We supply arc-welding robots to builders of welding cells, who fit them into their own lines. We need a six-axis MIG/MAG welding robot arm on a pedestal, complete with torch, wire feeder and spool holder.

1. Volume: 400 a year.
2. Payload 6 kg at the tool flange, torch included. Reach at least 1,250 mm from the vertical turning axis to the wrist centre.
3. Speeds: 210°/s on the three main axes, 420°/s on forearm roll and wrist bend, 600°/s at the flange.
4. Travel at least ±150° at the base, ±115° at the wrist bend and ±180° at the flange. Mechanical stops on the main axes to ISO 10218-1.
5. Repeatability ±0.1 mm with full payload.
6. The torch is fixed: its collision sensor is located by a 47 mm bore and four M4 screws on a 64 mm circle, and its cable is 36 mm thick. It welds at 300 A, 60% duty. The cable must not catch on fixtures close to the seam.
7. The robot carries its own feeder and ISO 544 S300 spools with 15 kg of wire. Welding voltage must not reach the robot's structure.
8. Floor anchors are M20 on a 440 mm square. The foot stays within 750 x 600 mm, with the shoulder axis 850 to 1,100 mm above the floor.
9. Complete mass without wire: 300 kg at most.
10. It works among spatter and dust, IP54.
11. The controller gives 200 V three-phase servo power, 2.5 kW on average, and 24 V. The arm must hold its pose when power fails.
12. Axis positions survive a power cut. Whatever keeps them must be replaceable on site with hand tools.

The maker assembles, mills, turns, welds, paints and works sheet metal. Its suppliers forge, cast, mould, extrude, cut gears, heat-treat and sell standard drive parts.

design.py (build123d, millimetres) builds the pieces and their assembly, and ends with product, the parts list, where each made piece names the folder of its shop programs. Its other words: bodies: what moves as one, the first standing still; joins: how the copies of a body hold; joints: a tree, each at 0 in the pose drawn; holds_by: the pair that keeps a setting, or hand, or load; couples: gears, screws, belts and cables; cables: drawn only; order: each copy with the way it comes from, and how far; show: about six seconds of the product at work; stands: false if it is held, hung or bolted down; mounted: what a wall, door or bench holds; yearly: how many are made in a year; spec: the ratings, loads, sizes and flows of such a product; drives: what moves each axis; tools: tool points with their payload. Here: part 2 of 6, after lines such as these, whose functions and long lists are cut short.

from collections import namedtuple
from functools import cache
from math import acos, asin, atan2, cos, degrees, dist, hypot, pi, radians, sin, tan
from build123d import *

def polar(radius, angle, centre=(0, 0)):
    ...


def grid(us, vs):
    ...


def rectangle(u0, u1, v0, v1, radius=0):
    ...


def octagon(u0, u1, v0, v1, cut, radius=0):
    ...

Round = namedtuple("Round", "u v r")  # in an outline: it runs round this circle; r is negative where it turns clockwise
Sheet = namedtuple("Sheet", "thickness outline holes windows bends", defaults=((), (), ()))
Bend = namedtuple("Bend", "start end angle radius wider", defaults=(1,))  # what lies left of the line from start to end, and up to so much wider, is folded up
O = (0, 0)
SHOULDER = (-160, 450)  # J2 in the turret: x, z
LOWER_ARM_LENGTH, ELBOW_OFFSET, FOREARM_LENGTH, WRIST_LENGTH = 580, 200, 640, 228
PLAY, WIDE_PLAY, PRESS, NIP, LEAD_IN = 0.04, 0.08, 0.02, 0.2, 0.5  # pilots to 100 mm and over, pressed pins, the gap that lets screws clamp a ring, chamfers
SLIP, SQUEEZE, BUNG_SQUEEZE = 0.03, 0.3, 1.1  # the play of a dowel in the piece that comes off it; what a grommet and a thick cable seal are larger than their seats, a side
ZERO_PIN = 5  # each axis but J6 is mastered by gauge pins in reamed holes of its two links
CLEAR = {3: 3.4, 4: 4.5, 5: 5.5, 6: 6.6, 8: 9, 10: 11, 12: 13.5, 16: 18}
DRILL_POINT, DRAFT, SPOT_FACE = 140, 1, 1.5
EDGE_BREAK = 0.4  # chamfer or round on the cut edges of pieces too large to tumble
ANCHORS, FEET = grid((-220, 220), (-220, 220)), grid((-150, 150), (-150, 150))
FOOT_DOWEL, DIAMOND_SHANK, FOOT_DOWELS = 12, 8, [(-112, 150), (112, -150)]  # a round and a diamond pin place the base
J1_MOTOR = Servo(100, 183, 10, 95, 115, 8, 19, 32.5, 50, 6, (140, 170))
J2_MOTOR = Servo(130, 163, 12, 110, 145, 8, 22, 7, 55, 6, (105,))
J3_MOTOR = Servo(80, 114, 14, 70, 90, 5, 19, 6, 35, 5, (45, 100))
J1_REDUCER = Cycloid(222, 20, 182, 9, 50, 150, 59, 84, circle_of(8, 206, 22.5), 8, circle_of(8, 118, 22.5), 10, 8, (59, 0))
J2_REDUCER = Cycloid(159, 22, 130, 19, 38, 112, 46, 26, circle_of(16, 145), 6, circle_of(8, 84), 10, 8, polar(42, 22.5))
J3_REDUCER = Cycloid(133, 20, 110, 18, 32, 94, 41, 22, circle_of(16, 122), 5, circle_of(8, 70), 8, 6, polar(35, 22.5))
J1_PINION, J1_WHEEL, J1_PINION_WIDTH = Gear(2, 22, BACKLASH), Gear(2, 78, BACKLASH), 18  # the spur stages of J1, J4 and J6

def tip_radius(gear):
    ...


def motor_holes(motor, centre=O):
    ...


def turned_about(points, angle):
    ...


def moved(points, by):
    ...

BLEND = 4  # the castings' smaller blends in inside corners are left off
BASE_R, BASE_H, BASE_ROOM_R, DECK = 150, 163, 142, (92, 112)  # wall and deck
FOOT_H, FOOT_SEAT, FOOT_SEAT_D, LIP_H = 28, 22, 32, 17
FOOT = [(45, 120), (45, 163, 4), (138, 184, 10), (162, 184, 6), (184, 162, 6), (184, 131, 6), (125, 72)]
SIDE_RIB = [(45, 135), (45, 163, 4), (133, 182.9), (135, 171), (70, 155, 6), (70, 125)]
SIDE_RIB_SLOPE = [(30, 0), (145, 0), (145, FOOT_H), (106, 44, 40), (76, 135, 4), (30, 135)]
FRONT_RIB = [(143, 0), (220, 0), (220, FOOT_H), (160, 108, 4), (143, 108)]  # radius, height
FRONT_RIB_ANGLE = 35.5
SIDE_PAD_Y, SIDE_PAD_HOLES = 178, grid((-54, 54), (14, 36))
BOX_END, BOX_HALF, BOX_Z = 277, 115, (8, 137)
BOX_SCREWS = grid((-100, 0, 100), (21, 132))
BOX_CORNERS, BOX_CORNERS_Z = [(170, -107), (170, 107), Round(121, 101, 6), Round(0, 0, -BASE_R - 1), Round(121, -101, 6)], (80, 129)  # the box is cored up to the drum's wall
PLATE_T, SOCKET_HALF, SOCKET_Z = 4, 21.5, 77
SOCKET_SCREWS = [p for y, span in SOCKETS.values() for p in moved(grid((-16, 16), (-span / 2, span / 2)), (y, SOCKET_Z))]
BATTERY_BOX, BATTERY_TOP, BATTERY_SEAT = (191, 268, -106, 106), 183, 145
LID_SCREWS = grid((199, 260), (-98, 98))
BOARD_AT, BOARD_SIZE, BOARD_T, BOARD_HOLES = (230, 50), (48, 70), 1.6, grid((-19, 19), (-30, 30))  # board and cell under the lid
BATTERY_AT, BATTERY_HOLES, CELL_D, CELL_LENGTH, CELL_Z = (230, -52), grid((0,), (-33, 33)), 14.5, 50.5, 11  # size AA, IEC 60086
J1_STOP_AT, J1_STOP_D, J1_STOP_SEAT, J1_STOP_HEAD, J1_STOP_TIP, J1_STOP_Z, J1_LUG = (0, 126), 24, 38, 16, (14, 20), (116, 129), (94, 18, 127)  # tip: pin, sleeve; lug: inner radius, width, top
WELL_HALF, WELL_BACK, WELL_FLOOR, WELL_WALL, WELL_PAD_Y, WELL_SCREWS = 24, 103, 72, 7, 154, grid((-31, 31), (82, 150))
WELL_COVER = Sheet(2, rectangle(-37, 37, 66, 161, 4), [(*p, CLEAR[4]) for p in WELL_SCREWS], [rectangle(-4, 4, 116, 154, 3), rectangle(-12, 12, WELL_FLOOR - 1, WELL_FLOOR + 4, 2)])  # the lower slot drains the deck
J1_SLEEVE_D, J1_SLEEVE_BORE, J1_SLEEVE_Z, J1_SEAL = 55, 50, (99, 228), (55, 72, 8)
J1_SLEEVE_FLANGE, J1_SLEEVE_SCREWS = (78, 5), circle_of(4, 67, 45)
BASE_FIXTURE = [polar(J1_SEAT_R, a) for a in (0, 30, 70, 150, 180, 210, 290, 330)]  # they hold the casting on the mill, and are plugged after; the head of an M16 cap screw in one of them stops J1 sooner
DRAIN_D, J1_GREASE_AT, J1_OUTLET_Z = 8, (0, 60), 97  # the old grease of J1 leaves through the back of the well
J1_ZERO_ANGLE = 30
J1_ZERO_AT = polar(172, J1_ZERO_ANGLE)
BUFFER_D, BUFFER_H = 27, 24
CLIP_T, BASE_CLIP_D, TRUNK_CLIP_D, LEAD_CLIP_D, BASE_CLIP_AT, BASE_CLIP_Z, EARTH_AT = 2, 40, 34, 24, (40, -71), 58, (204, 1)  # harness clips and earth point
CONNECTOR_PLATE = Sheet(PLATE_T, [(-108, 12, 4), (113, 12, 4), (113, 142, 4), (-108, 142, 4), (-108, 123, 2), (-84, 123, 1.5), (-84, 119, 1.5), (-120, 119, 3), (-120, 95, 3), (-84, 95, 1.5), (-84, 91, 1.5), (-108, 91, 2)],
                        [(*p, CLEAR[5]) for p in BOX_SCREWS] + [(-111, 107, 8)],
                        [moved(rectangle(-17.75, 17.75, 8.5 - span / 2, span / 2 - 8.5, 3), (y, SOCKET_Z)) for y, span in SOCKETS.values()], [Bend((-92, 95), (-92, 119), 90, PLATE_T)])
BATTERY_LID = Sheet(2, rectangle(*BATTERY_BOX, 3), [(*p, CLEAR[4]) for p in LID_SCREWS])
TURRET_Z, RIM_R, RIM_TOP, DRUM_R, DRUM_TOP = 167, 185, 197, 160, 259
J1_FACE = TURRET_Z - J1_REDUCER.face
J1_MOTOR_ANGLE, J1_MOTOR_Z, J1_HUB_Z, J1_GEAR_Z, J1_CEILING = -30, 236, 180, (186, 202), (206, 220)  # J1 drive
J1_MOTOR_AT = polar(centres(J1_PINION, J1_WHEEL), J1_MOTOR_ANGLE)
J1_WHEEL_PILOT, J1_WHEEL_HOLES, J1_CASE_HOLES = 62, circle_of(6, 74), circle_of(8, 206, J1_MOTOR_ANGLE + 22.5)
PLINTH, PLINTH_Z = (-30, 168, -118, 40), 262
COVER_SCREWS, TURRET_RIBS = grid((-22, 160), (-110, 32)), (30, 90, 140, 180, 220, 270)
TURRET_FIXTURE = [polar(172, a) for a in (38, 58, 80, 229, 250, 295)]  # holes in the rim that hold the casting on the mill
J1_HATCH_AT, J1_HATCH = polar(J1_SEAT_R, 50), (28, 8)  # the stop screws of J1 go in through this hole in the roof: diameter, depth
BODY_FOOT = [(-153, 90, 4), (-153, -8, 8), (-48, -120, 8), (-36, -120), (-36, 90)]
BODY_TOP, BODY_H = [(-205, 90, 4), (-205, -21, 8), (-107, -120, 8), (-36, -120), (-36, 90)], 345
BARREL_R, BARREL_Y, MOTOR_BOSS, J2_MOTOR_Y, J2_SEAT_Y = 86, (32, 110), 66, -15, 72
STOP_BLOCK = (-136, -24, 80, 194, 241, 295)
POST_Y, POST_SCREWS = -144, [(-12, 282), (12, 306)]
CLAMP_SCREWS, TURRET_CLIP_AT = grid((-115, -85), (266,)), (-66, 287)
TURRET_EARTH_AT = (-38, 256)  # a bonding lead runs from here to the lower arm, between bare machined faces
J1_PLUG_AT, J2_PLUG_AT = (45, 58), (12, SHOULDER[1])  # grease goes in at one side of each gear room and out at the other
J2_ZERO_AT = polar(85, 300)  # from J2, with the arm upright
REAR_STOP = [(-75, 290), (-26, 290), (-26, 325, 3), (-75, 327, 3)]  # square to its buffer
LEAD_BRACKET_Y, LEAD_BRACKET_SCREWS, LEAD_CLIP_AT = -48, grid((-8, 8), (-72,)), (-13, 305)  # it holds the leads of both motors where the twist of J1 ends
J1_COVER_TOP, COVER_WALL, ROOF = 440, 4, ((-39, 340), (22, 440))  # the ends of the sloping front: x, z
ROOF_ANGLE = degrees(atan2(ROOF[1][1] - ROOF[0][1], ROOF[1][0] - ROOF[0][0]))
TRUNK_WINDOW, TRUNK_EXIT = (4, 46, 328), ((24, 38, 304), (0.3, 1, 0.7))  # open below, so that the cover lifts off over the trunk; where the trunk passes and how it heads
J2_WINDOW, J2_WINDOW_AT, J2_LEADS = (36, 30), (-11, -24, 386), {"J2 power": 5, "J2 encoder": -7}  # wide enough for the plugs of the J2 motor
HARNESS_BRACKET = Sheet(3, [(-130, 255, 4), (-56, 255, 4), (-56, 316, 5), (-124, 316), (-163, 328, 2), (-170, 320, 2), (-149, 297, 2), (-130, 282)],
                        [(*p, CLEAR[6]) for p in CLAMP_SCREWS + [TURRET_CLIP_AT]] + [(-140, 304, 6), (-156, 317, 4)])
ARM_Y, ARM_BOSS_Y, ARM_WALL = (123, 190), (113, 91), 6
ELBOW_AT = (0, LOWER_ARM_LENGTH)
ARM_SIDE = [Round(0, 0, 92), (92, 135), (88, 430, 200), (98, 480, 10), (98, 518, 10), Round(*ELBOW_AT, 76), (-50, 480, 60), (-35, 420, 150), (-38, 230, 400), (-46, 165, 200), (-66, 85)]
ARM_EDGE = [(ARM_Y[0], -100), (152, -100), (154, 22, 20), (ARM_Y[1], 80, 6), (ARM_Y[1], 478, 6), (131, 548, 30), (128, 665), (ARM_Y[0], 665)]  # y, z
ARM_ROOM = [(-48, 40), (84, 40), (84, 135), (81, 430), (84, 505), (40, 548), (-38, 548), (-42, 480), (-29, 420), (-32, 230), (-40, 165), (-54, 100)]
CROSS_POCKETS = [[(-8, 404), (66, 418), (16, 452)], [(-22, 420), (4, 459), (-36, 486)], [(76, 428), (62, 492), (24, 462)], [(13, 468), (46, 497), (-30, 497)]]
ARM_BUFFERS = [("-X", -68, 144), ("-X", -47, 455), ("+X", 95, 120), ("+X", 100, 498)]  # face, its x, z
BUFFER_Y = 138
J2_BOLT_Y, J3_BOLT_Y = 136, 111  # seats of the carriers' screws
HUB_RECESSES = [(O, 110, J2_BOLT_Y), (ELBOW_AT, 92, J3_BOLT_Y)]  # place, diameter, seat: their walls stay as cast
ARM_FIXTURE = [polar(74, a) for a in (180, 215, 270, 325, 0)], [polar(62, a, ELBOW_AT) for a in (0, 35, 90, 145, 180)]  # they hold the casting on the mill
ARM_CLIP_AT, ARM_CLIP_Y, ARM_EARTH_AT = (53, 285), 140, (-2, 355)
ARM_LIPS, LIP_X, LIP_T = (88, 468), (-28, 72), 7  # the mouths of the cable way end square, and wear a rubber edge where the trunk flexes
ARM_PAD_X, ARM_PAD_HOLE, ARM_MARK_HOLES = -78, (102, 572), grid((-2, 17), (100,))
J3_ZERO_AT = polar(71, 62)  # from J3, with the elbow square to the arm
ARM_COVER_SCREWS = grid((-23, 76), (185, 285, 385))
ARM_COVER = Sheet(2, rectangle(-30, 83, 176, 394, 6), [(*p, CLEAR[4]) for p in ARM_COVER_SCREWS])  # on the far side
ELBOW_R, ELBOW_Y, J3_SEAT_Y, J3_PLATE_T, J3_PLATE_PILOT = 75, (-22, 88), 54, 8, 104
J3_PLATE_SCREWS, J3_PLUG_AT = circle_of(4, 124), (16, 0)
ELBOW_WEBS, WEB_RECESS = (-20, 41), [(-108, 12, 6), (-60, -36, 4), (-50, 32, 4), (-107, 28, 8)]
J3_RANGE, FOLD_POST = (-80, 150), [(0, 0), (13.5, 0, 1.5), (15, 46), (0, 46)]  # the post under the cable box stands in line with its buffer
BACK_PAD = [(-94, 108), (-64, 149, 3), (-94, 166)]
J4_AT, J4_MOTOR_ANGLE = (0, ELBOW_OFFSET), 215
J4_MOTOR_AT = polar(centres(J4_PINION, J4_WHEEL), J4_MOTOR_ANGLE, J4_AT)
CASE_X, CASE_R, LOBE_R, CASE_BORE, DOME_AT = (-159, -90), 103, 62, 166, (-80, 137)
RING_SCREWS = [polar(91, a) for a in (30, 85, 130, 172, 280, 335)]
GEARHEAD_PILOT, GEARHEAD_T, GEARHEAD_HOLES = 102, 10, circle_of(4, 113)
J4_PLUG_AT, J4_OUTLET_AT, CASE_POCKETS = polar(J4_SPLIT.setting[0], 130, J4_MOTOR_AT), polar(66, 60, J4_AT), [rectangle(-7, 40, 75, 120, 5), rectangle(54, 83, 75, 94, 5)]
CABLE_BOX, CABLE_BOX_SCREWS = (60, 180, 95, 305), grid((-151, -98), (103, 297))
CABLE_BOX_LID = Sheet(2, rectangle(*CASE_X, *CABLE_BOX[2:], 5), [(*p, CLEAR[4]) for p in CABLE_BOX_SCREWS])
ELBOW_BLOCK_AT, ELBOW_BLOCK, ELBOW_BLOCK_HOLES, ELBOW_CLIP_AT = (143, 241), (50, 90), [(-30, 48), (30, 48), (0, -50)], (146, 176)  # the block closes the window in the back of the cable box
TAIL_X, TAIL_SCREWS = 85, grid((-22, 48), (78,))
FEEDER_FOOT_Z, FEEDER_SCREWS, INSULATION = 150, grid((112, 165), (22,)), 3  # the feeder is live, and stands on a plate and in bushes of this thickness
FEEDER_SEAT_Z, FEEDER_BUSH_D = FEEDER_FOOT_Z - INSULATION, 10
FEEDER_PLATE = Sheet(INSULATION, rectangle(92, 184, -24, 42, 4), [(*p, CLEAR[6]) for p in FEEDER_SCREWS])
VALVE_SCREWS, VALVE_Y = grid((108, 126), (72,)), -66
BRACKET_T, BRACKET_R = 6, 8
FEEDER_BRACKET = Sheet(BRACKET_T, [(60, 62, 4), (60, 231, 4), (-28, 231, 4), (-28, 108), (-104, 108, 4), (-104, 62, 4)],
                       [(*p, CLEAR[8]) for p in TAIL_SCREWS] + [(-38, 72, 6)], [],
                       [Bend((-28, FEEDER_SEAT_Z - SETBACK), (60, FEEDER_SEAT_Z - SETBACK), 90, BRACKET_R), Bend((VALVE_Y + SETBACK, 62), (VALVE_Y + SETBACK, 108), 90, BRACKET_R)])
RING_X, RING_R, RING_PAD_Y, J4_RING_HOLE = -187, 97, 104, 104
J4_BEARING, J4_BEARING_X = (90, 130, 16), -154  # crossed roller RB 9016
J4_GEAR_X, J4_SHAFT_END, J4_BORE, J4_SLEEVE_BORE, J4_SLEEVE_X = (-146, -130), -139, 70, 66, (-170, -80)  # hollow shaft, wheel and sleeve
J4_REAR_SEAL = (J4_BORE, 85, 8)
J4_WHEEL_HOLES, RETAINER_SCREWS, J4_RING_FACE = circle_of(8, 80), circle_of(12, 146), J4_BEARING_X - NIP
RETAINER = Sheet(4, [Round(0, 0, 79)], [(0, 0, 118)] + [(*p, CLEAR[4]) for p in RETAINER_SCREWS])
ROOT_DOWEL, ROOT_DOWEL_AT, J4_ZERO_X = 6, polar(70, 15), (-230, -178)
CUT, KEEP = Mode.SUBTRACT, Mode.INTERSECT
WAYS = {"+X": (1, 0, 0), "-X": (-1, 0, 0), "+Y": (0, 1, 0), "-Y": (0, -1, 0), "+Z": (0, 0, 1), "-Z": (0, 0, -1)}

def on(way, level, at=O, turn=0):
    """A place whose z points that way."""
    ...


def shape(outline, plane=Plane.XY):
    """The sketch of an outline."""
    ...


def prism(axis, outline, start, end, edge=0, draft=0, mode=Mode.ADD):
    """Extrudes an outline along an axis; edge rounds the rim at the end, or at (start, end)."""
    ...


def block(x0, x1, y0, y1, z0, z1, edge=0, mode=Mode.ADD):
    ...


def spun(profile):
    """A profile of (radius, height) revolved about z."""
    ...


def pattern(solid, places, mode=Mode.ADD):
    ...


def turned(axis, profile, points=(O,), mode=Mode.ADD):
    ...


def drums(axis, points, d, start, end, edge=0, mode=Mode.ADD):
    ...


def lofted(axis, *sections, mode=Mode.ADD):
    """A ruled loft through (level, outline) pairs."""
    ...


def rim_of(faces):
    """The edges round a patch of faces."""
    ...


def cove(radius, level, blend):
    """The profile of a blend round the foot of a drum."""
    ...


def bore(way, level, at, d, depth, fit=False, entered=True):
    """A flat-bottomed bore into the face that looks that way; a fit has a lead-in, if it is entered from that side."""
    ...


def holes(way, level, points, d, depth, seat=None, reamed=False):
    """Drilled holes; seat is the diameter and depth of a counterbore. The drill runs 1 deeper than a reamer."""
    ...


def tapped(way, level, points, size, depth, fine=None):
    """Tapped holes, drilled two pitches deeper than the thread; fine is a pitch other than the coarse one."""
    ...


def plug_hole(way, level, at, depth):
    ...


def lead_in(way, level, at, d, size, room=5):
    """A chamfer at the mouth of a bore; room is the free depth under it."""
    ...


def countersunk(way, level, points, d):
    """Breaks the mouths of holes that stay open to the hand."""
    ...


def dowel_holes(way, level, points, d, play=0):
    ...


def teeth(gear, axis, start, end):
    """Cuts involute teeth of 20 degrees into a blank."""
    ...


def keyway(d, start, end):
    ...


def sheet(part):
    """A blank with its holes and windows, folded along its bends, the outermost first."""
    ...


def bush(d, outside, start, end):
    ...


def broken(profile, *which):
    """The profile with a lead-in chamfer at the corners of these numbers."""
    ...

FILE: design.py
# ---------------------------------------------------------------- base
@cache
def base_casting():
    with BuildPart() as foot:
        prism("Z", SIDE_RIB, 0, 140)
        prism("Y", SIDE_RIB_SLOPE, 100, 200, mode=KEEP)
        fillet([edge for edge in rim_of(foot.faces().filter_by(lambda face: face.normal_at().Z > 0.1)) if edge.center().Y > 140 and edge.center().X < 130], 2.5)
        prism("Z", FOOT, 0, FOOT_H, edge=3)
        prism("Y", rectangle(42, 66, 0, 48, 3), 150, SIDE_PAD_Y, edge=1.5)  # pad for the transport bracket
        mirror(about=Plane.YZ)
        with BuildPart(mode=Mode.PRIVATE) as rib:
            prism("Y", FRONT_RIB, -5, 5, edge=(2.5, 2.5))
        add(rib.part.rotate(Axis.Z, 180 - FRONT_RIB_ANGLE))
        mirror(about=Plane.XZ)
    with BuildPart() as part:
        turned("Z", [(0, 0), (BASE_R + 1.5, 0), (BASE_R - 1, BASE_H), (0, BASE_H)])
        add(foot.part)
        fillet([edge for edge in rim_of(part.faces().filter_by(GeomType.CONE)) if 0.5 < edge.center().Z < BASE_H - 1], BLEND)  # ribs and feet run into the drum
        prism("Z", [(-100, 100), (-150, 98, 6), (-165, 60, 8), (-165, -60, 8), (-150, -98, 6), (-100, -100)], 0, LIP_H, edge=4)  # front lip
        revolve(shape(cove(BASE_R + 1.2, LIP_H, 6), Plane.XZ.rotated((0, 0, 180 - FRONT_RIB_ANGLE))), Axis.Z, 2 * FRONT_RIB_ANGLE)
        block(-170, -153, -48, 48, -1, 6, mode=CUT)
        prism("Y", [(90, BOX_Z[0]), (BOX_END, BOX_Z[0]), (BOX_END, 146), (214, 146, 6), (205, BOX_Z[1], 6), (90, BOX_Z[1])], -BOX_HALF, BOX_HALF, edge=(2, 2))
        prism("Z", rectangle(*BATTERY_BOX, 3), BOX_Z[1] - 1, BATTERY_TOP)
        # the rooms under and over the deck, the connector box and the battery well
        turned("Z", [(0, -1), (BASE_ROOM_R + 1, -1), (BASE_ROOM_R - 1, DECK[0] + 9, 8), (90, DECK[0] + 9, 10), (80, DECK[0], 6), (0, DECK[0])], mode=CUT)
        turned("Z", [(0, DECK[1]), (BASE_ROOM_R, DECK[1], 1.5), (BASE_ROOM_R, BASE_H + 1), (0, BASE_H + 1)], mode=CUT)
        prism("Y", [(80, 16), (266, 16, 6), (266, 129, 6), (156, 129, 6), (156, 84, 6), (80, 84)], -107, 107, mode=CUT)
        prism("Z", BOX_CORNERS, *BOX_CORNERS_Z, edge=BLEND, mode=CUT)
        prism("X", rectangle(-77, 105, 30, 122, 4), 260, BOX_END + 1, mode=CUT)
        prism("Z", octagon(197, 262, -100, 100, 11, 4), BOX_Z[1], BATTERY_TOP + 1, mode=CUT)
        drums("Z", moved(BOARD_HOLES, BOARD_AT) + moved(BATTERY_HOLES, BATTERY_AT), 9, BOX_Z[1] - 1, BATTERY_SEAT)
        drums("Z", [EARTH_AT], 12, BOX_Z[1] - 1, BATTERY_SEAT)
        drums("Z", [BASE_CLIP_AT], 16, BASE_CLIP_Z, DECK[0] + 12)
        drums("Z", BASE_FIXTURE, 32, DECK[0], DECK[1] - 1)
        prism("Z", rectangle(212, 248, -8, 10, 8), 120, BOX_Z[1] + 1, mode=CUT)
        lug, half = J1_LUG[0], J1_LUG[1] / 2
        prism("Z", rectangle(-half, half, -BASE_ROOM_R - 4, -lug, 2), DECK[1] - 1, J1_LUG[2], edge=1.5)  # lug of the J1 stop, on a thicker deck
        prism("Z", rectangle(-30, 30, -BASE_ROOM_R - 2, -75, 6), DECK[0], DECK[1] - 1)
        prism("Z", rectangle(-WELL_HALF - WELL_WALL, WELL_HALF + WELL_WALL, WELL_BACK - WELL_WALL, BASE_R - 3, 6), WELL_FLOOR - WELL_WALL, DECK[1] - 1, edge=(4, 0))  # well of the stop pin
        prism("Y", rectangle(-38, 38, WELL_FLOOR - WELL_WALL, BASE_H - 1, 5), BASE_ROOM_R - 1.5, WELL_PAD_Y)
        drums("Y", [(0, J1_OUTLET_Z)], 20, J1_GREASE_AT[1] - 10, WELL_BACK - 1)
        prism("Y", rectangle(-WELL_HALF, WELL_HALF, WELL_FLOOR, BASE_H + 10, 5), WELL_BACK, WELL_PAD_Y + 1, edge=(3, 0), mode=CUT)
        prism("Z", [Round(*J1_ZERO_AT, 9), *turned_about([(BASE_ROOM_R + 3, 12), (BASE_ROOM_R + 3, -12)], J1_ZERO_ANGLE)], BASE_H - 16, BASE_H - 0.5)
    return part.part


def make_base():
    with BuildPart() as part:
        add(base_casting())
        holes("-Z", DECK[0], J1_REDUCER.carrier_holes, CLEAR[10], 22, seat=(18, 2))
        bore("+Z", DECK[1], O, J1_REDUCER.carrier_d, DECK[1] - J1_FACE, fit=True)
        bore("+Z", J1_FACE, O, J1_SLEEVE_D, J1_FACE - J1_SLEEVE_Z[0] + 1, fit=True)
        bore("+Z", J1_SLEEVE_Z[0] - 1, O, J1_SLEEVE_BORE + 2, 7)
        tapped("+Z", J1_FACE, J1_SLEEVE_SCREWS, 4, 9)
        dowel_holes("+Z", J1_FACE, [J1_REDUCER.dowel_at], J1_REDUCER.dowel)
        holes("+Z", BASE_H, [J1_ZERO_AT], ZERO_PIN, 17, reamed=True)
        holes("+Z", J1_FACE, [J1_GREASE_AT], DRAIN_D, J1_FACE - J1_OUTLET_Z)
        plug_hole("+Y", WELL_BACK, (0, J1_OUTLET_Z), 10)
        holes("+Y", WELL_BACK, [(0, J1_OUTLET_Z)], DRAIN_D, WELL_BACK - J1_GREASE_AT[1] + 5)
        tapped("+Y", WELL_PAD_Y, WELL_SCREWS, 4, 10)
        dowel_holes("-Z", 0, FOOT_DOWELS, FOOT_DOWEL, SLIP)
        for seat in BASE_FIXTURE:
            bore("+Z", DECK[1] + 1, seat, 26, SPOT_FACE)
        tapped("+Z", DECK[1], BASE_FIXTURE, 16, DECK[1] - DECK[0] + 1)
        holes("-Z", 0, FEET, CLEAR[16], FOOT_H + 1)
        for foot in FEET:
            bore("+Z", FOOT_H + 12, foot, FOOT_SEAT_D, FOOT_H + 12 - FOOT_SEAT)
            lead_in("+Z", FOOT_H, foot, FOOT_SEAT_D, EDGE_BREAK)
        tapped("+Z", BATTERY_TOP, LID_SCREWS, 4, 10)
        tapped("+Z", BATTERY_SEAT, moved(BOARD_HOLES, BOARD_AT) + moved(BATTERY_HOLES, BATTERY_AT), 3, 8)
        tapped("+Z", BATTERY_SEAT, [EARTH_AT], 5, 9)
        tapped("-Z", BASE_CLIP_Z, [BASE_CLIP_AT], 6, 13)
        tapped("+X", BOX_END, BOX_SCREWS, 5, 13)
        holes("+X", BOX_END, SOCKET_SCREWS[:4], CLEAR[5], 3)  # room for the tips of the power socket's screws
        for way, y in (("-Y", -SIDE_PAD_Y), ("+Y", SIDE_PAD_Y)):
            tapped(way, y, SIDE_PAD_HOLES, 8, 14)
            countersunk(way, y, SIDE_PAD_HOLES, 8)
    return part.part


def make_connector_plate():
    with BuildPart() as part:
        sheet(CONNECTOR_PLATE)
        tapped("+Z", CONNECTOR_PLATE.thickness, SOCKET_SCREWS, 4, PLATE_T + 2)
    return part.part


def make_battery_lid():
    with BuildPart() as part:
        sheet(BATTERY_LID)
    return part.part


def make_well_cover():
    with BuildPart() as part:
        sheet(WELL_COVER)
    return part.part


def make_battery_board():
    with BuildPart() as part:
        with BuildSketch():
            Rectangle(*BOARD_SIZE)
            with Locations(*BOARD_HOLES):
                Circle(1.6, mode=CUT)
        extrude(amount=BOARD_T)
    return part.part


J1_SLEEVE_TOP = J1_FACE + J1_SLEEVE_FLANGE[1]
J1_SLEEVE = broken([(J1_SLEEVE_BORE / 2, J1_SLEEVE_Z[0]), ((J1_SLEEVE_D - PLAY) / 2, J1_SLEEVE_Z[0]), ((J1_SLEEVE_D - PLAY) / 2, J1_FACE), (J1_SLEEVE_FLANGE[0] / 2, J1_FACE), (J1_SLEEVE_FLANGE[0] / 2, J1_SLEEVE_TOP),
                    (J1_SLEEVE_D / 2, J1_SLEEVE_TOP), (J1_SLEEVE_D / 2, J1_SLEEVE_Z[1]), (J1_SLEEVE_BORE / 2, J1_SLEEVE_Z[1])], 0, 1, 6, 7)


def make_j1_sleeve():
    with BuildPart() as part:
        turned("Z", J1_SLEEVE)
        holes("-Z", J1_FACE, J1_SLEEVE_SCREWS, CLEAR[4], J1_SLEEVE_FLANGE[1] + 1)
    return part.part


# ---------------------------------------------------------------- turret
@cache
def turret_casting():
    x, z = SHOULDER
    with BuildPart() as part:
        turned("Z", [(0, TURRET_Z), (RIM_R, TURRET_Z, 2), (RIM_R - 0.5, RIM_TOP, 4), (DRUM_R + 1, RIM_TOP + 1, 9), (DRUM_R - 1, DRUM_TOP, 5), (0, DRUM_TOP)])
        with BuildPart(mode=Mode.PRIVATE) as body:
            lofted("Z", (RIM_TOP - 1, BODY_FOOT), (BODY_H, BODY_TOP))
            fillet(body.edges().filter_by_position(Axis.Z, BODY_H - 0.01, BODY_H + 0.01).filter_by(lambda edge: edge.center().X < -40 and edge.center().Y < 80), 3)
        add(body.part)
        fillet(part.edges().filter_by_position(Axis.Z, DRUM_TOP - 0.01, DRUM_TOP + 0.01).filter_by(lambda edge: edge.geom_type != GeomType.CIRCLE and edge.center().Y < -20 and edge.center().X < -40), 6)
        prism("Y", [(-202, BODY_H - 8), (-44, BODY_H - 8), (-80, z + 20), (-224, z - 10), (-223, z - 55)], 24, 89.5)  # shoulder upright
        with BuildPart(mode=Mode.PRIVATE) as barrel:  # with the motor's boss blended into its face
            prism("Y", octagon(x - MOTOR_BOSS, x + MOTOR_BOSS, z - MOTOR_BOSS, z + MOTOR_BOSS, 14, 5), J2_MOTOR_Y, BARREL_Y[0], edge=(1, 0))
            drums("Y", [SHOULDER], 2 * BARREL_R + 20, *BARREL_Y)
            fillet(barrel.edges().filter_by_position(Axis.Y, BARREL_Y[0] - 0.01, BARREL_Y[0] + 0.01).filter_by(lambda edge: edge.length < 4 * MOTOR_BOSS), BLEND)
            turned("Y", [(0, J2_MOTOR_Y), (BARREL_R - 0.5, J2_MOTOR_Y), (BARREL_R + 1, BARREL_Y[1]), (0, BARREL_Y[1])], [SHOULDER], mode=KEEP)
            fillet([edge for edge in rim_of(barrel.faces().filter_by(GeomType.CONE)) if edge.center().Y < BARREL_Y[0] + 1], 2)
        add(barrel.part)
        prism("Z", rectangle(x - 12, x + 12, 72, 108, 3), z + 75, z + 93, edge=2)  # zero mark pad
        prism("Y", [(x - 42, z + 70), (x + 24, z + 70), (x + 24, z + 96, 3), (x - 6, z + 100), (x - 34, z + 94, 3)], 36, 54, edge=(2, 2))  # lug on the barrel
        prism("Y", rectangle(x - 22, x + 14, z + 88, z + 93, 2), 35, 40, mode=CUT)
        prism("Y", [(-150, RIM_TOP - 2), (-176, RIM_TOP - 2), (-208, 280, 4), (-202, 296, 4), (-170, 296)], 20, 40, edge=(3, 3))  # front rib
        prism("Z", rectangle(*PLINTH, 6), RIM_TOP + 5, PLINTH_Z)
        prism("Y", rectangle(-30, 30, 235, 320, 7), POST_Y, -121, edge=(1, 0))  # pad of the reel post
        block(*STOP_BLOCK, edge=3)
        prism("Y", [(-140, 258), (-122.5, 300), (-140, 300)], BUFFER_Y - 20, BUFFER_Y + 20, mode=CUT)  # front stop, square to its buffer
        prism("Y", REAR_STOP, BUFFER_Y - 18, BUFFER_Y + 18)
        drums("Y", moved([J2_ZERO_AT], SHOULDER), 18, 85, BARREL_Y[1])
        # hollow from below, round the gear cup, the motor's well and the ribs
        with BuildPart(mode=Mode.PRIVATE) as room:
            turned("Z", [(0, TURRET_Z - 1), (RIM_R - 8, TURRET_Z - 1), (RIM_R - 9, RIM_TOP - 8, 4), (DRUM_R - 7, RIM_TOP - 7, 12), (DRUM_R - 9, DRUM_TOP - 8, 4), (0, DRUM_TOP - 8)])
            lofted("Z", (228, [(-150, 70, 8), (-150, -4, 8), (-56, -108, 8), (-44, -108, 4), (-44, 82, 8), (-138, 82, 5)]),
                   (BODY_H - 8, [(-192, 70, 8), (-192, -17, 8), (-100, -112, 8), (-44, -112, 4), (-44, 82, 8), (-180, 82, 5)]))
            prism("Y", [(-186, 330), (-54, 330), Round(-76, 414, 4), Round(x, z, -BARREL_R), Round(-201, 369, 4)], 32, 81)  # up to the barrel, whose wall stays even
            prism("Y", rectangle(-116, -58, 258, 285, 6), 100, STOP_BLOCK[3] - 18)
            prism("Z", rectangle(-100, -62, 101, 118, 6), 240, 268)
            turned("Z", [(0, 160), (115, 160), (114, 191, 4), (92, 192, 6), (91, J1_CEILING[1] - 4, 6), (0, J1_CEILING[1] - 4)], mode=CUT)
            drums("Z", [J1_MOTOR_AT], 70, 160, J1_CEILING[1], mode=CUT)
            drums("Z", [J1_STOP_AT], 46, 160, DRUM_TOP, mode=CUT)  # the stop pin's boss runs up to the roof, and is fed from there
            drums("Z", [O], 84, 160, DRUM_TOP, mode=CUT)
            drums("Z", [J1_PLUG_AT], 22, 160, DRUM_TOP, mode=CUT)
            drums("Z", [J1_ZERO_AT], 16, 160, RIM_TOP, mode=CUT)
            prism("Z", rectangle(PLINTH[0] + 0.5, PLINTH[1] - 0.5, PLINTH[2] + 0.5, PLINTH[3] - 0.5, 6), J1_CEILING[1] - 8, 300, edge=(4, 0), mode=CUT)
            drums("Z", [(91, PLINTH[2] - 2)], 16, J1_CEILING[1] - 4, DRUM_TOP, mode=CUT)  # blend between the well and the wall
            pattern(Solid.make_box(110, 10, 92, Plane((85, -5, 160))), [Rot(0, 0, a) for a in TURRET_RIBS], CUT)
        add(room.part, mode=CUT)
        prism("Z", octagon(PLINTH[0] + 8, PLINTH[1] - 8, PLINTH[2] + 8, PLINTH[3] - 8, 20, 8), J1_CEILING[1], PLINTH_Z + 1, mode=CUT)
        drums("Z", [J1_MOTOR_AT], J1_MOTOR.pilot + 12, J1_CEILING[1] - 1, J1_MOTOR_Z)
        drums("Z", motor_holes(J1_MOTOR, J1_MOTOR_AT), 20, J1_CEILING[1] - 1, J1_MOTOR_Z)
        turned("Z", [(0, J1_CEILING[1] - 1), (J1_SLEEVE_D / 2 + 2, J1_CEILING[1] - 1), (J1_SLEEVE_D / 2 + 2, J1_SLEEVE_Z[1] + 6), (20, PLINTH_Z - 4), (0, PLINTH_Z - 4)], mode=CUT)  # room round the sleeve
        turned("Z", [(0, TURRET_Z - 1), (83, TURRET_Z - 1), (83, J1_CEILING[0], 3), (0, J1_CEILING[0])], mode=CUT)
        turned("Y", [(0, 12), (33, 12, 3), (34, -2, 5), (56, -2, 5), (57, 40, 4), (62, 44), (62, 60), (0, 60)], [SHOULDER], mode=CUT)
    return part.part


def make_turret():
    with BuildPart() as part:
        add(turret_casting())
        bore("-Z", TURRET_Z, O, J1_REDUCER.body_d, J1_REDUCER.spigot + 1, fit=True)
        bore("-Z", J1_CEILING[0], O, *J1_SEAL[1:], fit=True)
        bore("-Z", J1_CEILING[0] + J1_SEAL[2], O, J1_SLEEVE_D + 3, 6)
        tapped("-Z", TURRET_Z, J1_CASE_HOLES, 8, 18)
        holes("-Z", TURRET_Z, [J1_STOP_AT], J1_STOP_D, J1_STOP_SEAT + 0.5, reamed=True)
        holes("+Z", DRUM_TOP, [J1_STOP_AT], CLEAR[8], DRUM_TOP - TURRET_Z - J1_STOP_SEAT, seat=(J1_STOP_HEAD, SPOT_FACE))
        lead_in("+Z", DRUM_TOP, J1_STOP_AT, J1_STOP_HEAD, EDGE_BREAK, room=SPOT_FACE)
        holes("-Z", TURRET_Z, [J1_ZERO_AT], ZERO_PIN, 33, reamed=True)
        holes("+Y", BARREL_Y[1], moved([J2_ZERO_AT], SHOULDER), ZERO_PIN, 12, reamed=True)
        holes("+Z", RIM_TOP + 2, TURRET_FIXTURE, CLEAR[6], 14)
        bore("+Z", J1_MOTOR_Z, J1_MOTOR_AT, J1_MOTOR.pilot, 4, fit=True)
        bore("+Z", J1_MOTOR_Z - 4, J1_MOTOR_AT, 54, 56)
        tapped("+Z", J1_MOTOR_Z, motor_holes(J1_MOTOR, J1_MOTOR_AT), 8, 18)
        tapped("+Z", PLINTH_Z, COVER_SCREWS, 5, 12)
        bore("+Y", BARREL_Y[1], SHOULDER, J2_REDUCER.flange_d + 1, BARREL_Y[1] - J2_SEAT_Y)
        bore("+Y", J2_SEAT_Y, SHOULDER, J2_REDUCER.body_d, J2_REDUCER.spigot + 2, fit=True)
        tapped("+Y", J2_SEAT_Y, moved(J2_REDUCER.case_holes, SHOULDER), 6, 15)
        tapped("+Y", STOP_BLOCK[3], CLAMP_SCREWS + [TURRET_CLIP_AT], 6, 14)
        tapped("+Y", STOP_BLOCK[3], [TURRET_EARTH_AT], 5, 9)
        plug_hole("+Z", DRUM_TOP, J1_PLUG_AT, 10)
        bore("+Z", DRUM_TOP, J1_HATCH_AT, J1_HATCH[0], J1_HATCH[1] + 1)
        holes("+Z", DRUM_TOP, [J1_PLUG_AT], DRAIN_D, DRUM_TOP - J1_CEILING[0] + 1)
        tapped("+Z", J1_CEILING[1], LEAD_BRACKET_SCREWS, 5, 8)
        plug_hole("+X", SHOULDER[0] + MOTOR_BOSS, J2_PLUG_AT, 13)
        bore("-Y", J2_MOTOR_Y, SHOULDER, J2_MOTOR.pilot, 6, fit=True)
        bore("-Y", J2_MOTOR_Y + 6, SHOULDER, 50, 16, fit=True)  # seal 35 x 50 x 8
        bore("-Y", J2_MOTOR_Y + 22, SHOULDER, 40, 6)
        tapped("-Y", J2_MOTOR_Y, motor_holes(J2_MOTOR, SHOULDER), 8, 16)
        tapped("-Y", POST_Y, POST_SCREWS, 8, 16)
        countersunk("+Z", RIM_TOP + 0.5, TURRET_FIXTURE, CLEAR[6])
        countersunk("+Z", RIM_TOP + 0.5, [J1_ZERO_AT], ZERO_PIN)
        countersunk("-Z", TURRET_Z, [J1_ZERO_AT], ZERO_PIN)
    return part.part


J1_STOP_PIN = broken([(0, J1_STOP_Z[0]), (J1_STOP_TIP[0] / 2, J1_STOP_Z[0]), (J1_STOP_TIP[0] / 2, J1_STOP_Z[1]), (J1_STOP_D / 2, 146), (J1_STOP_D / 2, TURRET_Z - 5), (J1_STOP_D / 2 + 2, TURRET_Z - 3), (J1_STOP_D / 2 + 2, TURRET_Z),
                      ((J1_STOP_D - PLAY) / 2, TURRET_Z), ((J1_STOP_D - PLAY) / 2, TURRET_Z + J1_STOP_SEAT), (0, TURRET_Z + J1_STOP_SEAT)], 1, 8)


def make_j1_stop_pin():
    with BuildPart() as part:
        turned("Z", J1_STOP_PIN)
        tapped("+Z", TURRET_Z + J1_STOP_SEAT, [O], 8, 20)
    return part.part


LEAD_BEND = LEAD_BRACKET_Y - 7 + pi / 4 * (4 + 0.43 * 3)
LEAD_BRACKET_END = LEAD_BEND + pi / 4 * (4 + 0.43 * 3) + LEAD_CLIP_AT[1] - J1_CEILING[1] + 3
LEAD_BRACKET = Sheet(3, rectangle(-20, 16, -80, LEAD_BRACKET_END, 4), [(*p, CLEAR[5]) for p in LEAD_BRACKET_SCREWS], [], [Bend((-20, LEAD_BEND), (16, LEAD_BEND), 90, 4)])


def make_lead_bracket():
    with BuildPart() as part:
        sheet(LEAD_BRACKET)
        tapped("+Y", LEAD_BRACKET_Y, [(LEAD_CLIP_AT[0], LEAD_CLIP_AT[1] - J1_CEILING[1])], 6, LEAD_BRACKET.thickness + 2)
    return part.part


ROOF_WINDOW = Pos(J2_WINDOW_AT) * Rot(0, -ROOF_ANGLE, 0)
FAR_WALL = Pos(0, PLINTH[3], PLINTH_Z) * Rot(DRAFT, 0, 0) * Pos(0, -PLINTH[3], -PLINTH_Z)  # it leans by its draft


def j1_hood(wall, mode):
    x0, x1, y0, y1 = PLINTH
    with BuildPart(mode=Mode.PRIVATE) as solid:
        prism("Z", octagon(x0 + wall, x1 - wall, y0 + wall, y1 - wall, 27 - wall / 2, 12 - wall), PLINTH_Z, J1_COVER_TOP, draft=DRAFT)
        prism("Y", [(x0 - 9, PLINTH_Z), (x1 + 9, PLINTH_Z), (x1 + 9, J1_COVER_TOP - wall), (ROOF[1][0] + wall / 2, J1_COVER_TOP - wall, 14 - wall), (ROOF[0][0], ROOF[0][1] - 2 * wall)], y0 - 1, y1 + 1, mode=KEEP)
        prism("X", [(y0 - 9, PLINTH_Z), (y1 + 9, PLINTH_Z), (y1 + 9, 392 - 1.4 * wall), (4 - wall / 2, J1_COVER_TOP - 3 - wall, 14 - wall), (y0 - 9, J1_COVER_TOP - 1 - wall)], x0 - 1, x1 + 1, mode=KEEP)
    add(solid.part, mode=mode)


@cache
def j1_cover_outside():
    with BuildPart() as part:
        j1_hood(0, Mode.ADD)
        prism("Z", rectangle(*PLINTH, 6), PLINTH_Z, PLINTH_Z + 6, draft=DRAFT)
    return part.part


@cache
def j1_cover_casting():
    y1 = PLINTH[3]
    with BuildPart() as part:
        add(j1_cover_outside())
        j1_hood(COVER_WALL, CUT)
        prism("Y", rectangle(*TRUNK_WINDOW[:2], PLINTH_Z - 20, TRUNK_WINDOW[2], 8), y1 - 12, y1 + 1, mode=CUT)
        with BuildPart(mode=Mode.PRIVATE) as window:
            prism("Z", rectangle(-J2_WINDOW[1] / 2, J2_WINDOW[1] / 2, -J2_WINDOW[0] / 2, J2_WINDOW[0] / 2, 12), -8, 2)
        add(ROOF_WINDOW * window.part, mode=CUT)
    return part.part


def make_j1_motor_cover():
    with BuildPart() as part:
        add(j1_cover_casting())
        holes("-Z", PLINTH_Z, COVER_SCREWS, CLEAR[5], 7)
    return part.part


J1_WHEEL_BLANK = broken([(J1_WHEEL_PILOT / 2, J1_HUB_Z), (44, J1_HUB_Z), (44, J1_GEAR_Z[0]), *bush(J1_WHEEL_PILOT, 2 * tip_radius(J1_WHEEL), *J1_GEAR_Z)[1:]], 0, 1, 5)
J1_PINION_BLANK = broken(bush(J1_MOTOR.shaft, 2 * tip_radius(J1_PINION), 0, J1_PINION_WIDTH), 0, 3)


def make_j1_wheel():
    with BuildPart() as part:
        turned("Z", J1_WHEEL_BLANK)
        teeth(J1_WHEEL, "Z", *J1_GEAR_Z)
        holes("+Z", J1_GEAR_Z[1], J1_WHEEL_HOLES, CLEAR[5], 23, seat=(10, 6))
    return part.part


def make_j1_pinion():
    with BuildPart() as part:
        turned("Z", J1_PINION_BLANK)
        teeth(J1_PINION, "Z", 0, J1_PINION_WIDTH)
        keyway(J1_MOTOR.shaft, 0, J1_PINION_WIDTH)
    return part.part

def make_harness_bracket():
    with BuildPart() as part:
        sheet(HARNESS_BRACKET)
    return part.part


# ---------------------------------------------------------------- lower arm
@cache
def lower_arm_casting():
    inner, outer = ARM_Y
    with BuildPart() as part:
        prism("Y", ARM_SIDE, inner, outer + 5, edge=(4, 0))
        prism("X", [(y - 1 if y == inner else y, *rest) for y, *rest in ARM_EDGE], -110, 110, mode=KEEP)
        drums("Y", [O], 183, ARM_BOSS_Y[0], inner + 5)
        drums("Y", [ELBOW_AT], 151, ARM_BOSS_Y[1], inner + 5)
        with BuildPart(mode=Mode.PRIVATE) as ramp:
            prism("X", [(inner + 5, 420), (inner, 420), (ARM_BOSS_Y[1] + 2, 508, 30), (ARM_BOSS_Y[1] + 2, 570), (inner + 5, 570)], -80, 100)
            prism("Y", [(86, 415), (76, 482), (68, 516), (60, 570), (-66, 570), (-48, 482), (-33, 415)], 80, 140, mode=KEEP)
        add(ramp.part)
        for way, x, z in ARM_BUFFERS:
            prism("X", rectangle(BUFFER_Y - 16, BUFFER_Y + 16, z - 16, z + 16, 5), x - WAYS[way][0] * 26, x)
        for z0, z1 in ((200, 160), (365, 398)):  # lugs on the far edge
            prism("X", [(outer - 2, z0), (outer + 18, z1, 3), (outer - 2, z1 + (z1 - z0) / 8)], -37, -31)
        with BuildPart(mode=Mode.PRIVATE) as recess:  # in the inner face; its floor slopes up to the hub
            prism("Y", [(-54, 80, 2), (74, 80, 2), (73, 166, 2), (-29, 177, 2)], inner - 2, inner + 7)
            prism("X", [(inner - 2, 80), (inner + 1, 80), (inner + 7, 120), (inner + 7, 180), (inner - 2, 180)], -60, 80, mode=KEEP)
            drums("Y", [O], 183, inner - 2, inner + 7, mode=CUT)
        add(recess.part, mode=CUT)
        prism("Y", rectangle(-14, 28, 86, 108, 4), ARM_BOSS_Y[0], inner + 8)  # zero mark pad
        prism("X", moved(rectangle(-8, 10, -14, 26, 2), ARM_PAD_HOLE), ARM_PAD_X + 12, ARM_PAD_X, edge=1)
        for pocket in CROSS_POCKETS:
            prism("Y", [(*p, 1.5) for p in pocket], 80, inner + 6, mode=CUT)
        for at, d, y in HUB_RECESSES:
            drums("Y", [at], d, y + 2, outer, mode=CUT)
        # the cable way and its window
        with BuildPart(mode=Mode.PRIVATE) as room:
            prism("Y", [(*p, 6) for p in ARM_ROOM], inner + ARM_WALL, outer + 1)
            block(-70, 100, outer - LIP_T, outer + 1, ARM_LIPS[0] - 10, ARM_LIPS[1] + 11, mode=CUT)  # the outer wall
            for z0, z1 in ((30, 184), (396, 560)):
                block(-70, 100, inner, J2_BOLT_Y + 2, z0, z1, mode=CUT)
            for way, x, z in ARM_BUFFERS:
                drums("X", [(BUFFER_Y, z)], 26, x - 24, x + 24, mode=CUT)
        add(room.part, mode=CUT)
        prism("Y", rectangle(-14, 67, 196, 374, 14), outer - 12, outer + 1, mode=CUT)
        for z, side in zip(ARM_LIPS, (-1, 1)):
            prism("Y", rectangle(*LIP_X, *sorted((z, z + side * 30)), 6), outer - LIP_T - 1, outer + 1, mode=CUT)
        drums("Y", [ARM_CLIP_AT], 16, inner + 2, ARM_CLIP_Y)
        drums("Y", [ARM_EARTH_AT], 13, inner + 2, ARM_CLIP_Y)
    return part.part


def hub_face(z):
    """The y of the sloping outer face of either hub."""
    (y0, z0, *_), (y1, z1, *_) = ARM_EDGE[1:3] if z < LOWER_ARM_LENGTH / 2 else ARM_EDGE[5:7]
    return y0 + (y1 - y0) * (z - z0) / (z1 - z0)


def make_lower_arm():
    with BuildPart() as part:
        add(lower_arm_casting())
        bore("-Y", ARM_BOSS_Y[0], O, J2_REDUCER.carrier_d, J2_SEAT_Y + J2_REDUCER.face - ARM_BOSS_Y[0], fit=True)
        bore("-Y", ARM_BOSS_Y[1], ELBOW_AT, J3_REDUCER.carrier_d, J3_SEAT_Y + J3_REDUCER.face - ARM_BOSS_Y[1], fit=True)
        for y, points in zip(ARM_BOSS_Y, ARM_FIXTURE):
            holes("-Y", y, points, CLEAR[6], 42)
        dowel_holes("-Y", J2_SEAT_Y + J2_REDUCER.face, [J2_REDUCER.dowel_at], J2_REDUCER.dowel)
        dowel_holes("-Y", J3_SEAT_Y + J3_REDUCER.face, moved([J3_REDUCER.dowel_at], ELBOW_AT), J3_REDUCER.dowel)
        for y, at, fixture in zip(ARM_BOSS_Y, (J2_ZERO_AT, *moved([J3_ZERO_AT], ELBOW_AT)), ARM_FIXTURE):
            holes("-Y", y, [at], ZERO_PIN, 41, reamed=True)
            for points, d in ((fixture, CLEAR[6]), ([at], ZERO_PIN)):
                countersunk("-Y", y, points, d)
                for p in points:
                    countersunk("+Y", hub_face(p[1]), [p], d)
        tapped("-Y", ARM_BOSS_Y[0], ARM_MARK_HOLES, 4, 8)
        countersunk("-Y", ARM_BOSS_Y[0], ARM_MARK_HOLES, 4)
        for at, d, y in HUB_RECESSES:
            bore("+Y", y + 2, at, d - 2, 2)
        holes("+Y", J2_BOLT_Y, J2_REDUCER.carrier_holes, CLEAR[10], 19)
        holes("+Y", J3_BOLT_Y, moved(J3_REDUCER.carrier_holes, ELBOW_AT), CLEAR[8], 17)
        tapped("+Y", ARM_Y[1], ARM_COVER_SCREWS, 4, 9)
        tapped("+Y", ARM_CLIP_Y, [ARM_CLIP_AT], 6, 10)
        tapped("+Y", ARM_CLIP_Y, [ARM_EARTH_AT], 5, 9)
        tapped("-X", ARM_PAD_X, [ARM_PAD_HOLE], 5, 9)
        countersunk("-X", ARM_PAD_X, [ARM_PAD_HOLE], 5)
        plug_hole("+Y", J2_BOLT_Y, O, 20)
        plug_hole("+Y", J3_BOLT_Y, ELBOW_AT, 15)
        for way, x, z in ARM_BUFFERS:
            tapped(way, x, [(BUFFER_Y, z)], 8, 14)
    return part.part


def make_arm_cover():
    with BuildPart() as part:
        sheet(ARM_COVER)
    return part.part


# ---------------------------------------------------------------- elbow
@cache
def elbow_casting():
    front, back = CASE_X
    with BuildPart() as part:
        prism("X", [Round(*J4_AT, CASE_R), Round(-129, 212, -25), Round(*J4_MOTOR_AT, LOBE_R), (-60, 66, 20), (88, 66, 8), (101, 110)], front, back, edge=(3, 3))
        prism("Y", rectangle(front + 0.5, back, *CABLE_BOX[2:], 5), *CABLE_BOX[:2])
        drums("X", [J4_AT], 2 * RING_R, front, front + 6)
        for y in ELBOW_WEBS:  # the two webs from barrel to gear case, and on to the tail
            prism("Y", [(-163, 72), (-163, 58, 4), (-52, -52), (52, 40), (TAIL_X - 1, 62), (TAIL_X - 1, 100), (back - 5, 100)], y, y + 12, edge=(2, 2))
        prism("Y", WEB_RECESS, ELBOW_WEBS[1] - 1, ELBOW_WEBS[1] + 3, edge=2, mode=CUT)
        turned("Y", [(0, ELBOW_Y[0]), (ELBOW_R, ELBOW_Y[0]), (ELBOW_R - 1, 70, 2), (ELBOW_R + 2, 70), (ELBOW_R + 2, ELBOW_Y[1]), (0, ELBOW_Y[1])])
        prism("Y", [(-163, 72), (-163, 60, 4), (-118, 14, 8), (-60, 30), (-60, 72)], 76, 86, edge=(2, 2))
        prism("Y", [(-100, 72), (-112, 66), (-72, 10), (-60, 18)], -14, 80)
        prism("Y", rectangle(-137, -100, 34, 42, 2), -14, 45)
        lofted("Z", (2, rectangle(-82, -60, -26, -12, 3)), (74, rectangle(-156, -93, -112, -94, 3)))  # brace of the lobe
        lofted("Z", (30, rectangle(-76, -66, -40, -12, 2)), (74, rectangle(-101, -92, -104, -12, 2)))
        drums("X", [J4_MOTOR_AT], 2 * LOBE_R + 2, back, back + 12, mode=CUT)
        prism("X", [(-31, 62, 3), (60, 62, 3), (60, 100, 3), (40, 100), (36, 86, 4), (-6, 86, 4), (-8, 100), (-31, 100, 3)], TAIL_X - 20, TAIL_X)
        prism("Y", rectangle(-30, 66, 84, 98, 4), -30, -18)
        prism("Z", rectangle(-157, -92, -16, 16, 4), 295, 315, edge=2)  # pads on top
        prism("Z", rectangle(-132, -116, -20, 20, 3), 295, 319, edge=2)
        pattern(spun([(0, -2), (39.5, -2), (39.5, 0), (36, 0, 3), (36, 7, 3.5), (0, 7)]), [on("-X", front, DOME_AT)])  # dome over the pinion
        drums("X", [J4_PLUG_AT], 26, front + 2, front - 3)
        drums("X", [J3_PLUG_AT], 22, ELBOW_R - 9, ELBOW_R + 3)
        prism("X", [(80, 57), (86, 57), (106, 82, 3), (106, 97), (80, 97)], front + 1, front + 13)  # gusset under the cable box
        prism("X", rectangle(-10, 12, 66, 84, 3), front + 2, front - 7, edge=2)  # zero mark lug
        prism("Z", rectangle(-8, 14, 70, ELBOW_Y[1], 3), 3 - ELBOW_R, -ELBOW_R - 6, edge=2)  # zero mark lug of J3
        prism("X", [(*polar(r, a, J4_MOTOR_AT), 2) for r, a in ((LOBE_R - 4, 216), (LOBE_R + 5, 218), (LOBE_R + 5, 232), (LOBE_R - 4, 234))], back, back - 20, edge=1.5)  # lug under the lobe
        prism("X", rectangle(-50, -21, 50, 98, 9), front - 1, front + 36, mode=CUT)  # recess beside the lobe
        prism("Y", BACK_PAD, BUFFER_Y - 16, BUFFER_Y + 16)
        pattern(spun(FOLD_POST), [Rot(0, 2 - J3_RANGE[0], 0) * on("-X", ARM_BUFFERS[1][1] - BUFFER_H, (BUFFER_Y, ARM_BUFFERS[1][2] - LOWER_ARM_LENGTH))])
        drums("X", [J4_AT], 2 * RING_R + 3, front - 12, front, mode=CUT)
        drums("Y", [O], 2 * ELBOW_R + 6, -130, ELBOW_Y[0], mode=CUT)
        # the room for the plugs, its cable ways and the gear room
        with BuildPart(mode=Mode.PRIVATE) as room:
            prism("Y", octagon(front + 6, back - 6, CABLE_BOX[2] + 6, CABLE_BOX[3] - 6, 11, 4), CABLE_BOX[0] + 7, CABLE_BOX[1] + 1)
            for pocket in CASE_POCKETS:
                prism("X", pocket, front + 7, back + 0.5)
            drums("X", [J4_AT], 2 * CASE_R - 5, front, back + 1, mode=CUT)
            drums("X", [ELBOW_CLIP_AT], 16, back, back - 18, edge=3, mode=CUT)
            prism("Y", [(front, CABLE_BOX[2]), (back, CABLE_BOX[2]), (back, 168), (front, 112)], BUFFER_Y - 4, BUFFER_Y + 4, mode=CUT)  # web behind both stops
        add(room.part, mode=CUT)
        with BuildPart(mode=Mode.PRIVATE) as hollow:  # of the dome, whose wall stays even
            drums("X", [DOME_AT], 60, front + 10, front, edge=3)
            drums("X", [J4_AT], 2 * CASE_R + 3, front - 1, front + 11, mode=CUT)
        add(hollow.part, mode=CUT)
        turned("Y", [(0, -9), (ELBOW_R - 8, -9, 5), (ELBOW_R - 8, 35, 5), (0, 35)], mode=CUT)
        drums("Y", J3_PLATE_SCREWS, 14, -10, -3, edge=2)  # the motor plate's rim is thick only round its screws
        prism("X", moved(rectangle(-ELBOW_BLOCK[0] / 2, ELBOW_BLOCK[0] / 2, -ELBOW_BLOCK[1] / 2, ELBOW_BLOCK[1] / 2, 6), ELBOW_BLOCK_AT), back - 12, back + 1, mode=CUT)
        turned("X", [(0, front - 1), (CASE_BORE / 2 - 2, front - 1), (CASE_BORE / 2 - 2, back - 14, 5), (0, back - 14)], [J4_AT], mode=CUT)
    return part.part


def make_elbow_housing():
    front, back = CASE_X
    with BuildPart() as part:
        add(elbow_casting())
        bore("+Y", ELBOW_Y[1], O, J3_REDUCER.flange_d + 1, ELBOW_Y[1] - J3_SEAT_Y)
        bore("+Y", J3_SEAT_Y, O, J3_REDUCER.body_d, J3_REDUCER.spigot + 2, fit=True)
        tapped("+Y", J3_SEAT_Y, J3_REDUCER.case_holes, 5, 13)
        tapped("+Y", CABLE_BOX[1], CABLE_BOX_SCREWS, 4, 10)
        holes("+Y", ELBOW_Y[1], [J3_ZERO_AT], ZERO_PIN, 12, reamed=True)
        bore("-Y", ELBOW_Y[0], O, J3_PLATE_PILOT, 20, fit=True)
        tapped("-Y", ELBOW_Y[0], J3_PLATE_SCREWS, 5, 13)
        bore("-X", front, J4_AT, CASE_BORE, J4_GEAR_X[1] + 4 - front, fit=True)  # on past the wheel's teeth
        bore("-X", back - 14, J4_AT, *J4_REAR_SEAL[1:], fit=True)
        bore("-X", back - 6, J4_AT, J4_BORE + 4, 7)
        holes("-X", front, moved(RING_SCREWS, J4_AT), CLEAR[6], 70)
        bore("-X", front - 7, J4_PLUG_AT, 20, 4)
        tapped("-X", front - 3, [J4_PLUG_AT], 10, 16)
        bore("+X", back, J4_MOTOR_AT, GEARHEAD_PILOT, 62, fit=True)
        tapped("+X", back, moved(GEARHEAD_HOLES, J4_MOTOR_AT), 5, 13)
        tapped("+X", back, moved(ELBOW_BLOCK_HOLES, ELBOW_BLOCK_AT), 4, 11)
        tapped("+X", back, [ELBOW_CLIP_AT], 6, 12)
        plug_hole("+X", back, J4_OUTLET_AT, 17)
        tapped("+X", TAIL_X, TAIL_SCREWS, 8, 14)
        tapped("-Y", -31, [(TAIL_X - 7, 90)], 5, 8)
        plug_hole("+X", ELBOW_R + 3, J3_PLUG_AT, 14)
    return part.part


J3_PLATE = broken([(17, 4), (J3_MOTOR.pilot / 2, 4), (J3_MOTOR.pilot / 2, 0), (ELBOW_R, 0), (ELBOW_R, J3_PLATE_T), ((J3_PLATE_PILOT - WIDE_PLAY) / 2, J3_PLATE_T), ((J3_PLATE_PILOT - WIDE_PLAY) / 2, 20),
                   (21, 20), (21, 13), (17, 13)], 2, 3, 6, 7)


def make_j3_motor_plate():
    with BuildPart() as part:
        turned("Z", J3_PLATE)
        holes("-Z", 0, J3_PLATE_SCREWS, CLEAR[5], 9, seat=(10, 3))
        tapped("-Z", 0, motor_holes(J3_MOTOR), 5, 13)
    return part.part


def make_cable_box_lid():
    with BuildPart() as part:
        sheet(CABLE_BOX_LID)
    return part.part


def make_feeder_bracket():
    with BuildPart() as part:
        sheet(FEEDER_BRACKET)
        tapped("+Y", FEEDER_SEAT_Z, [(y, x - TAIL_X) for x, y in FEEDER_SCREWS], 6, BRACKET_T + 2)
        tapped("-X", VALVE_Y, [(z, x - TAIL_X) for x, z in VALVE_SCREWS], 4, BRACKET_T + 2)
    return part.part


def make_feeder_plate():
    with BuildPart() as part:
        sheet(FEEDER_PLATE)
    return part.part


@cache
def j4_ring_casting():
    with BuildPart() as part:
        turned("X", [(J4_RING_HOLE / 2, RING_X + 3), (78, RING_X + 3), (79, RING_X), (RING_R - 1, RING_X, 3), (RING_R, -172), (RING_R - 1.5, -170), (RING_R, -168), (RING_R, CASE_X[0]), (J4_RING_HOLE / 2, CASE_X[0])])
        turned("X", broken(bush(J4_RING_HOLE, CASE_BORE - WIDE_PLAY, CASE_X[0], J4_RING_FACE), 2))
        for y0, y1, z0, z1 in ((-101, -81, -14, 14), (81, 101, -14, 14), (-13, 13, -116, -81), (-13, 13, 81, 104)):  # zero mark lugs
            prism("X", rectangle(y0, y1, z0, z1, 3), -166, RING_X - 4, edge=2)
        prism("Y", rectangle(RING_X - 3, RING_X + 9, -13, 13, 2), -RING_R, -RING_PAD_Y)
        prism("Y", [(-186, 100), (-168, 100), (-166, 130, 2), (-200, 130, 2), (-200, 122), (-186, 116)], -8, 8)
    return part.part


def make_j4_ring():
    with BuildPart() as part:
        add(j4_ring_casting())
        bore("+X", J4_RING_FACE, O, J4_BEARING[1], J4_BEARING[2] - NIP, fit=True)
        bore("+X", J4_BEARING_X - J4_BEARING[2], O, 114, 5)
        tapped("+X", CASE_X[0], RING_SCREWS, 6, 14)
        tapped("+X", J4_RING_FACE, RETAINER_SCREWS, 4, 10)
        holes("+Y", 101, [(J4_ZERO_X[1], 0)], ZERO_PIN, 10, reamed=True)
        tapped("-Y", -RING_PAD_Y, grid((RING_X + 3,), (-8, 8)), 4, 8)
        bore("-X", RING_X + 3, O, 120, 10, fit=True)  # seal 100 x 120 x 10
    return part.part


def make_j4_retainer():
    with BuildPart() as part:
        sheet(RETAINER)
    return part.part
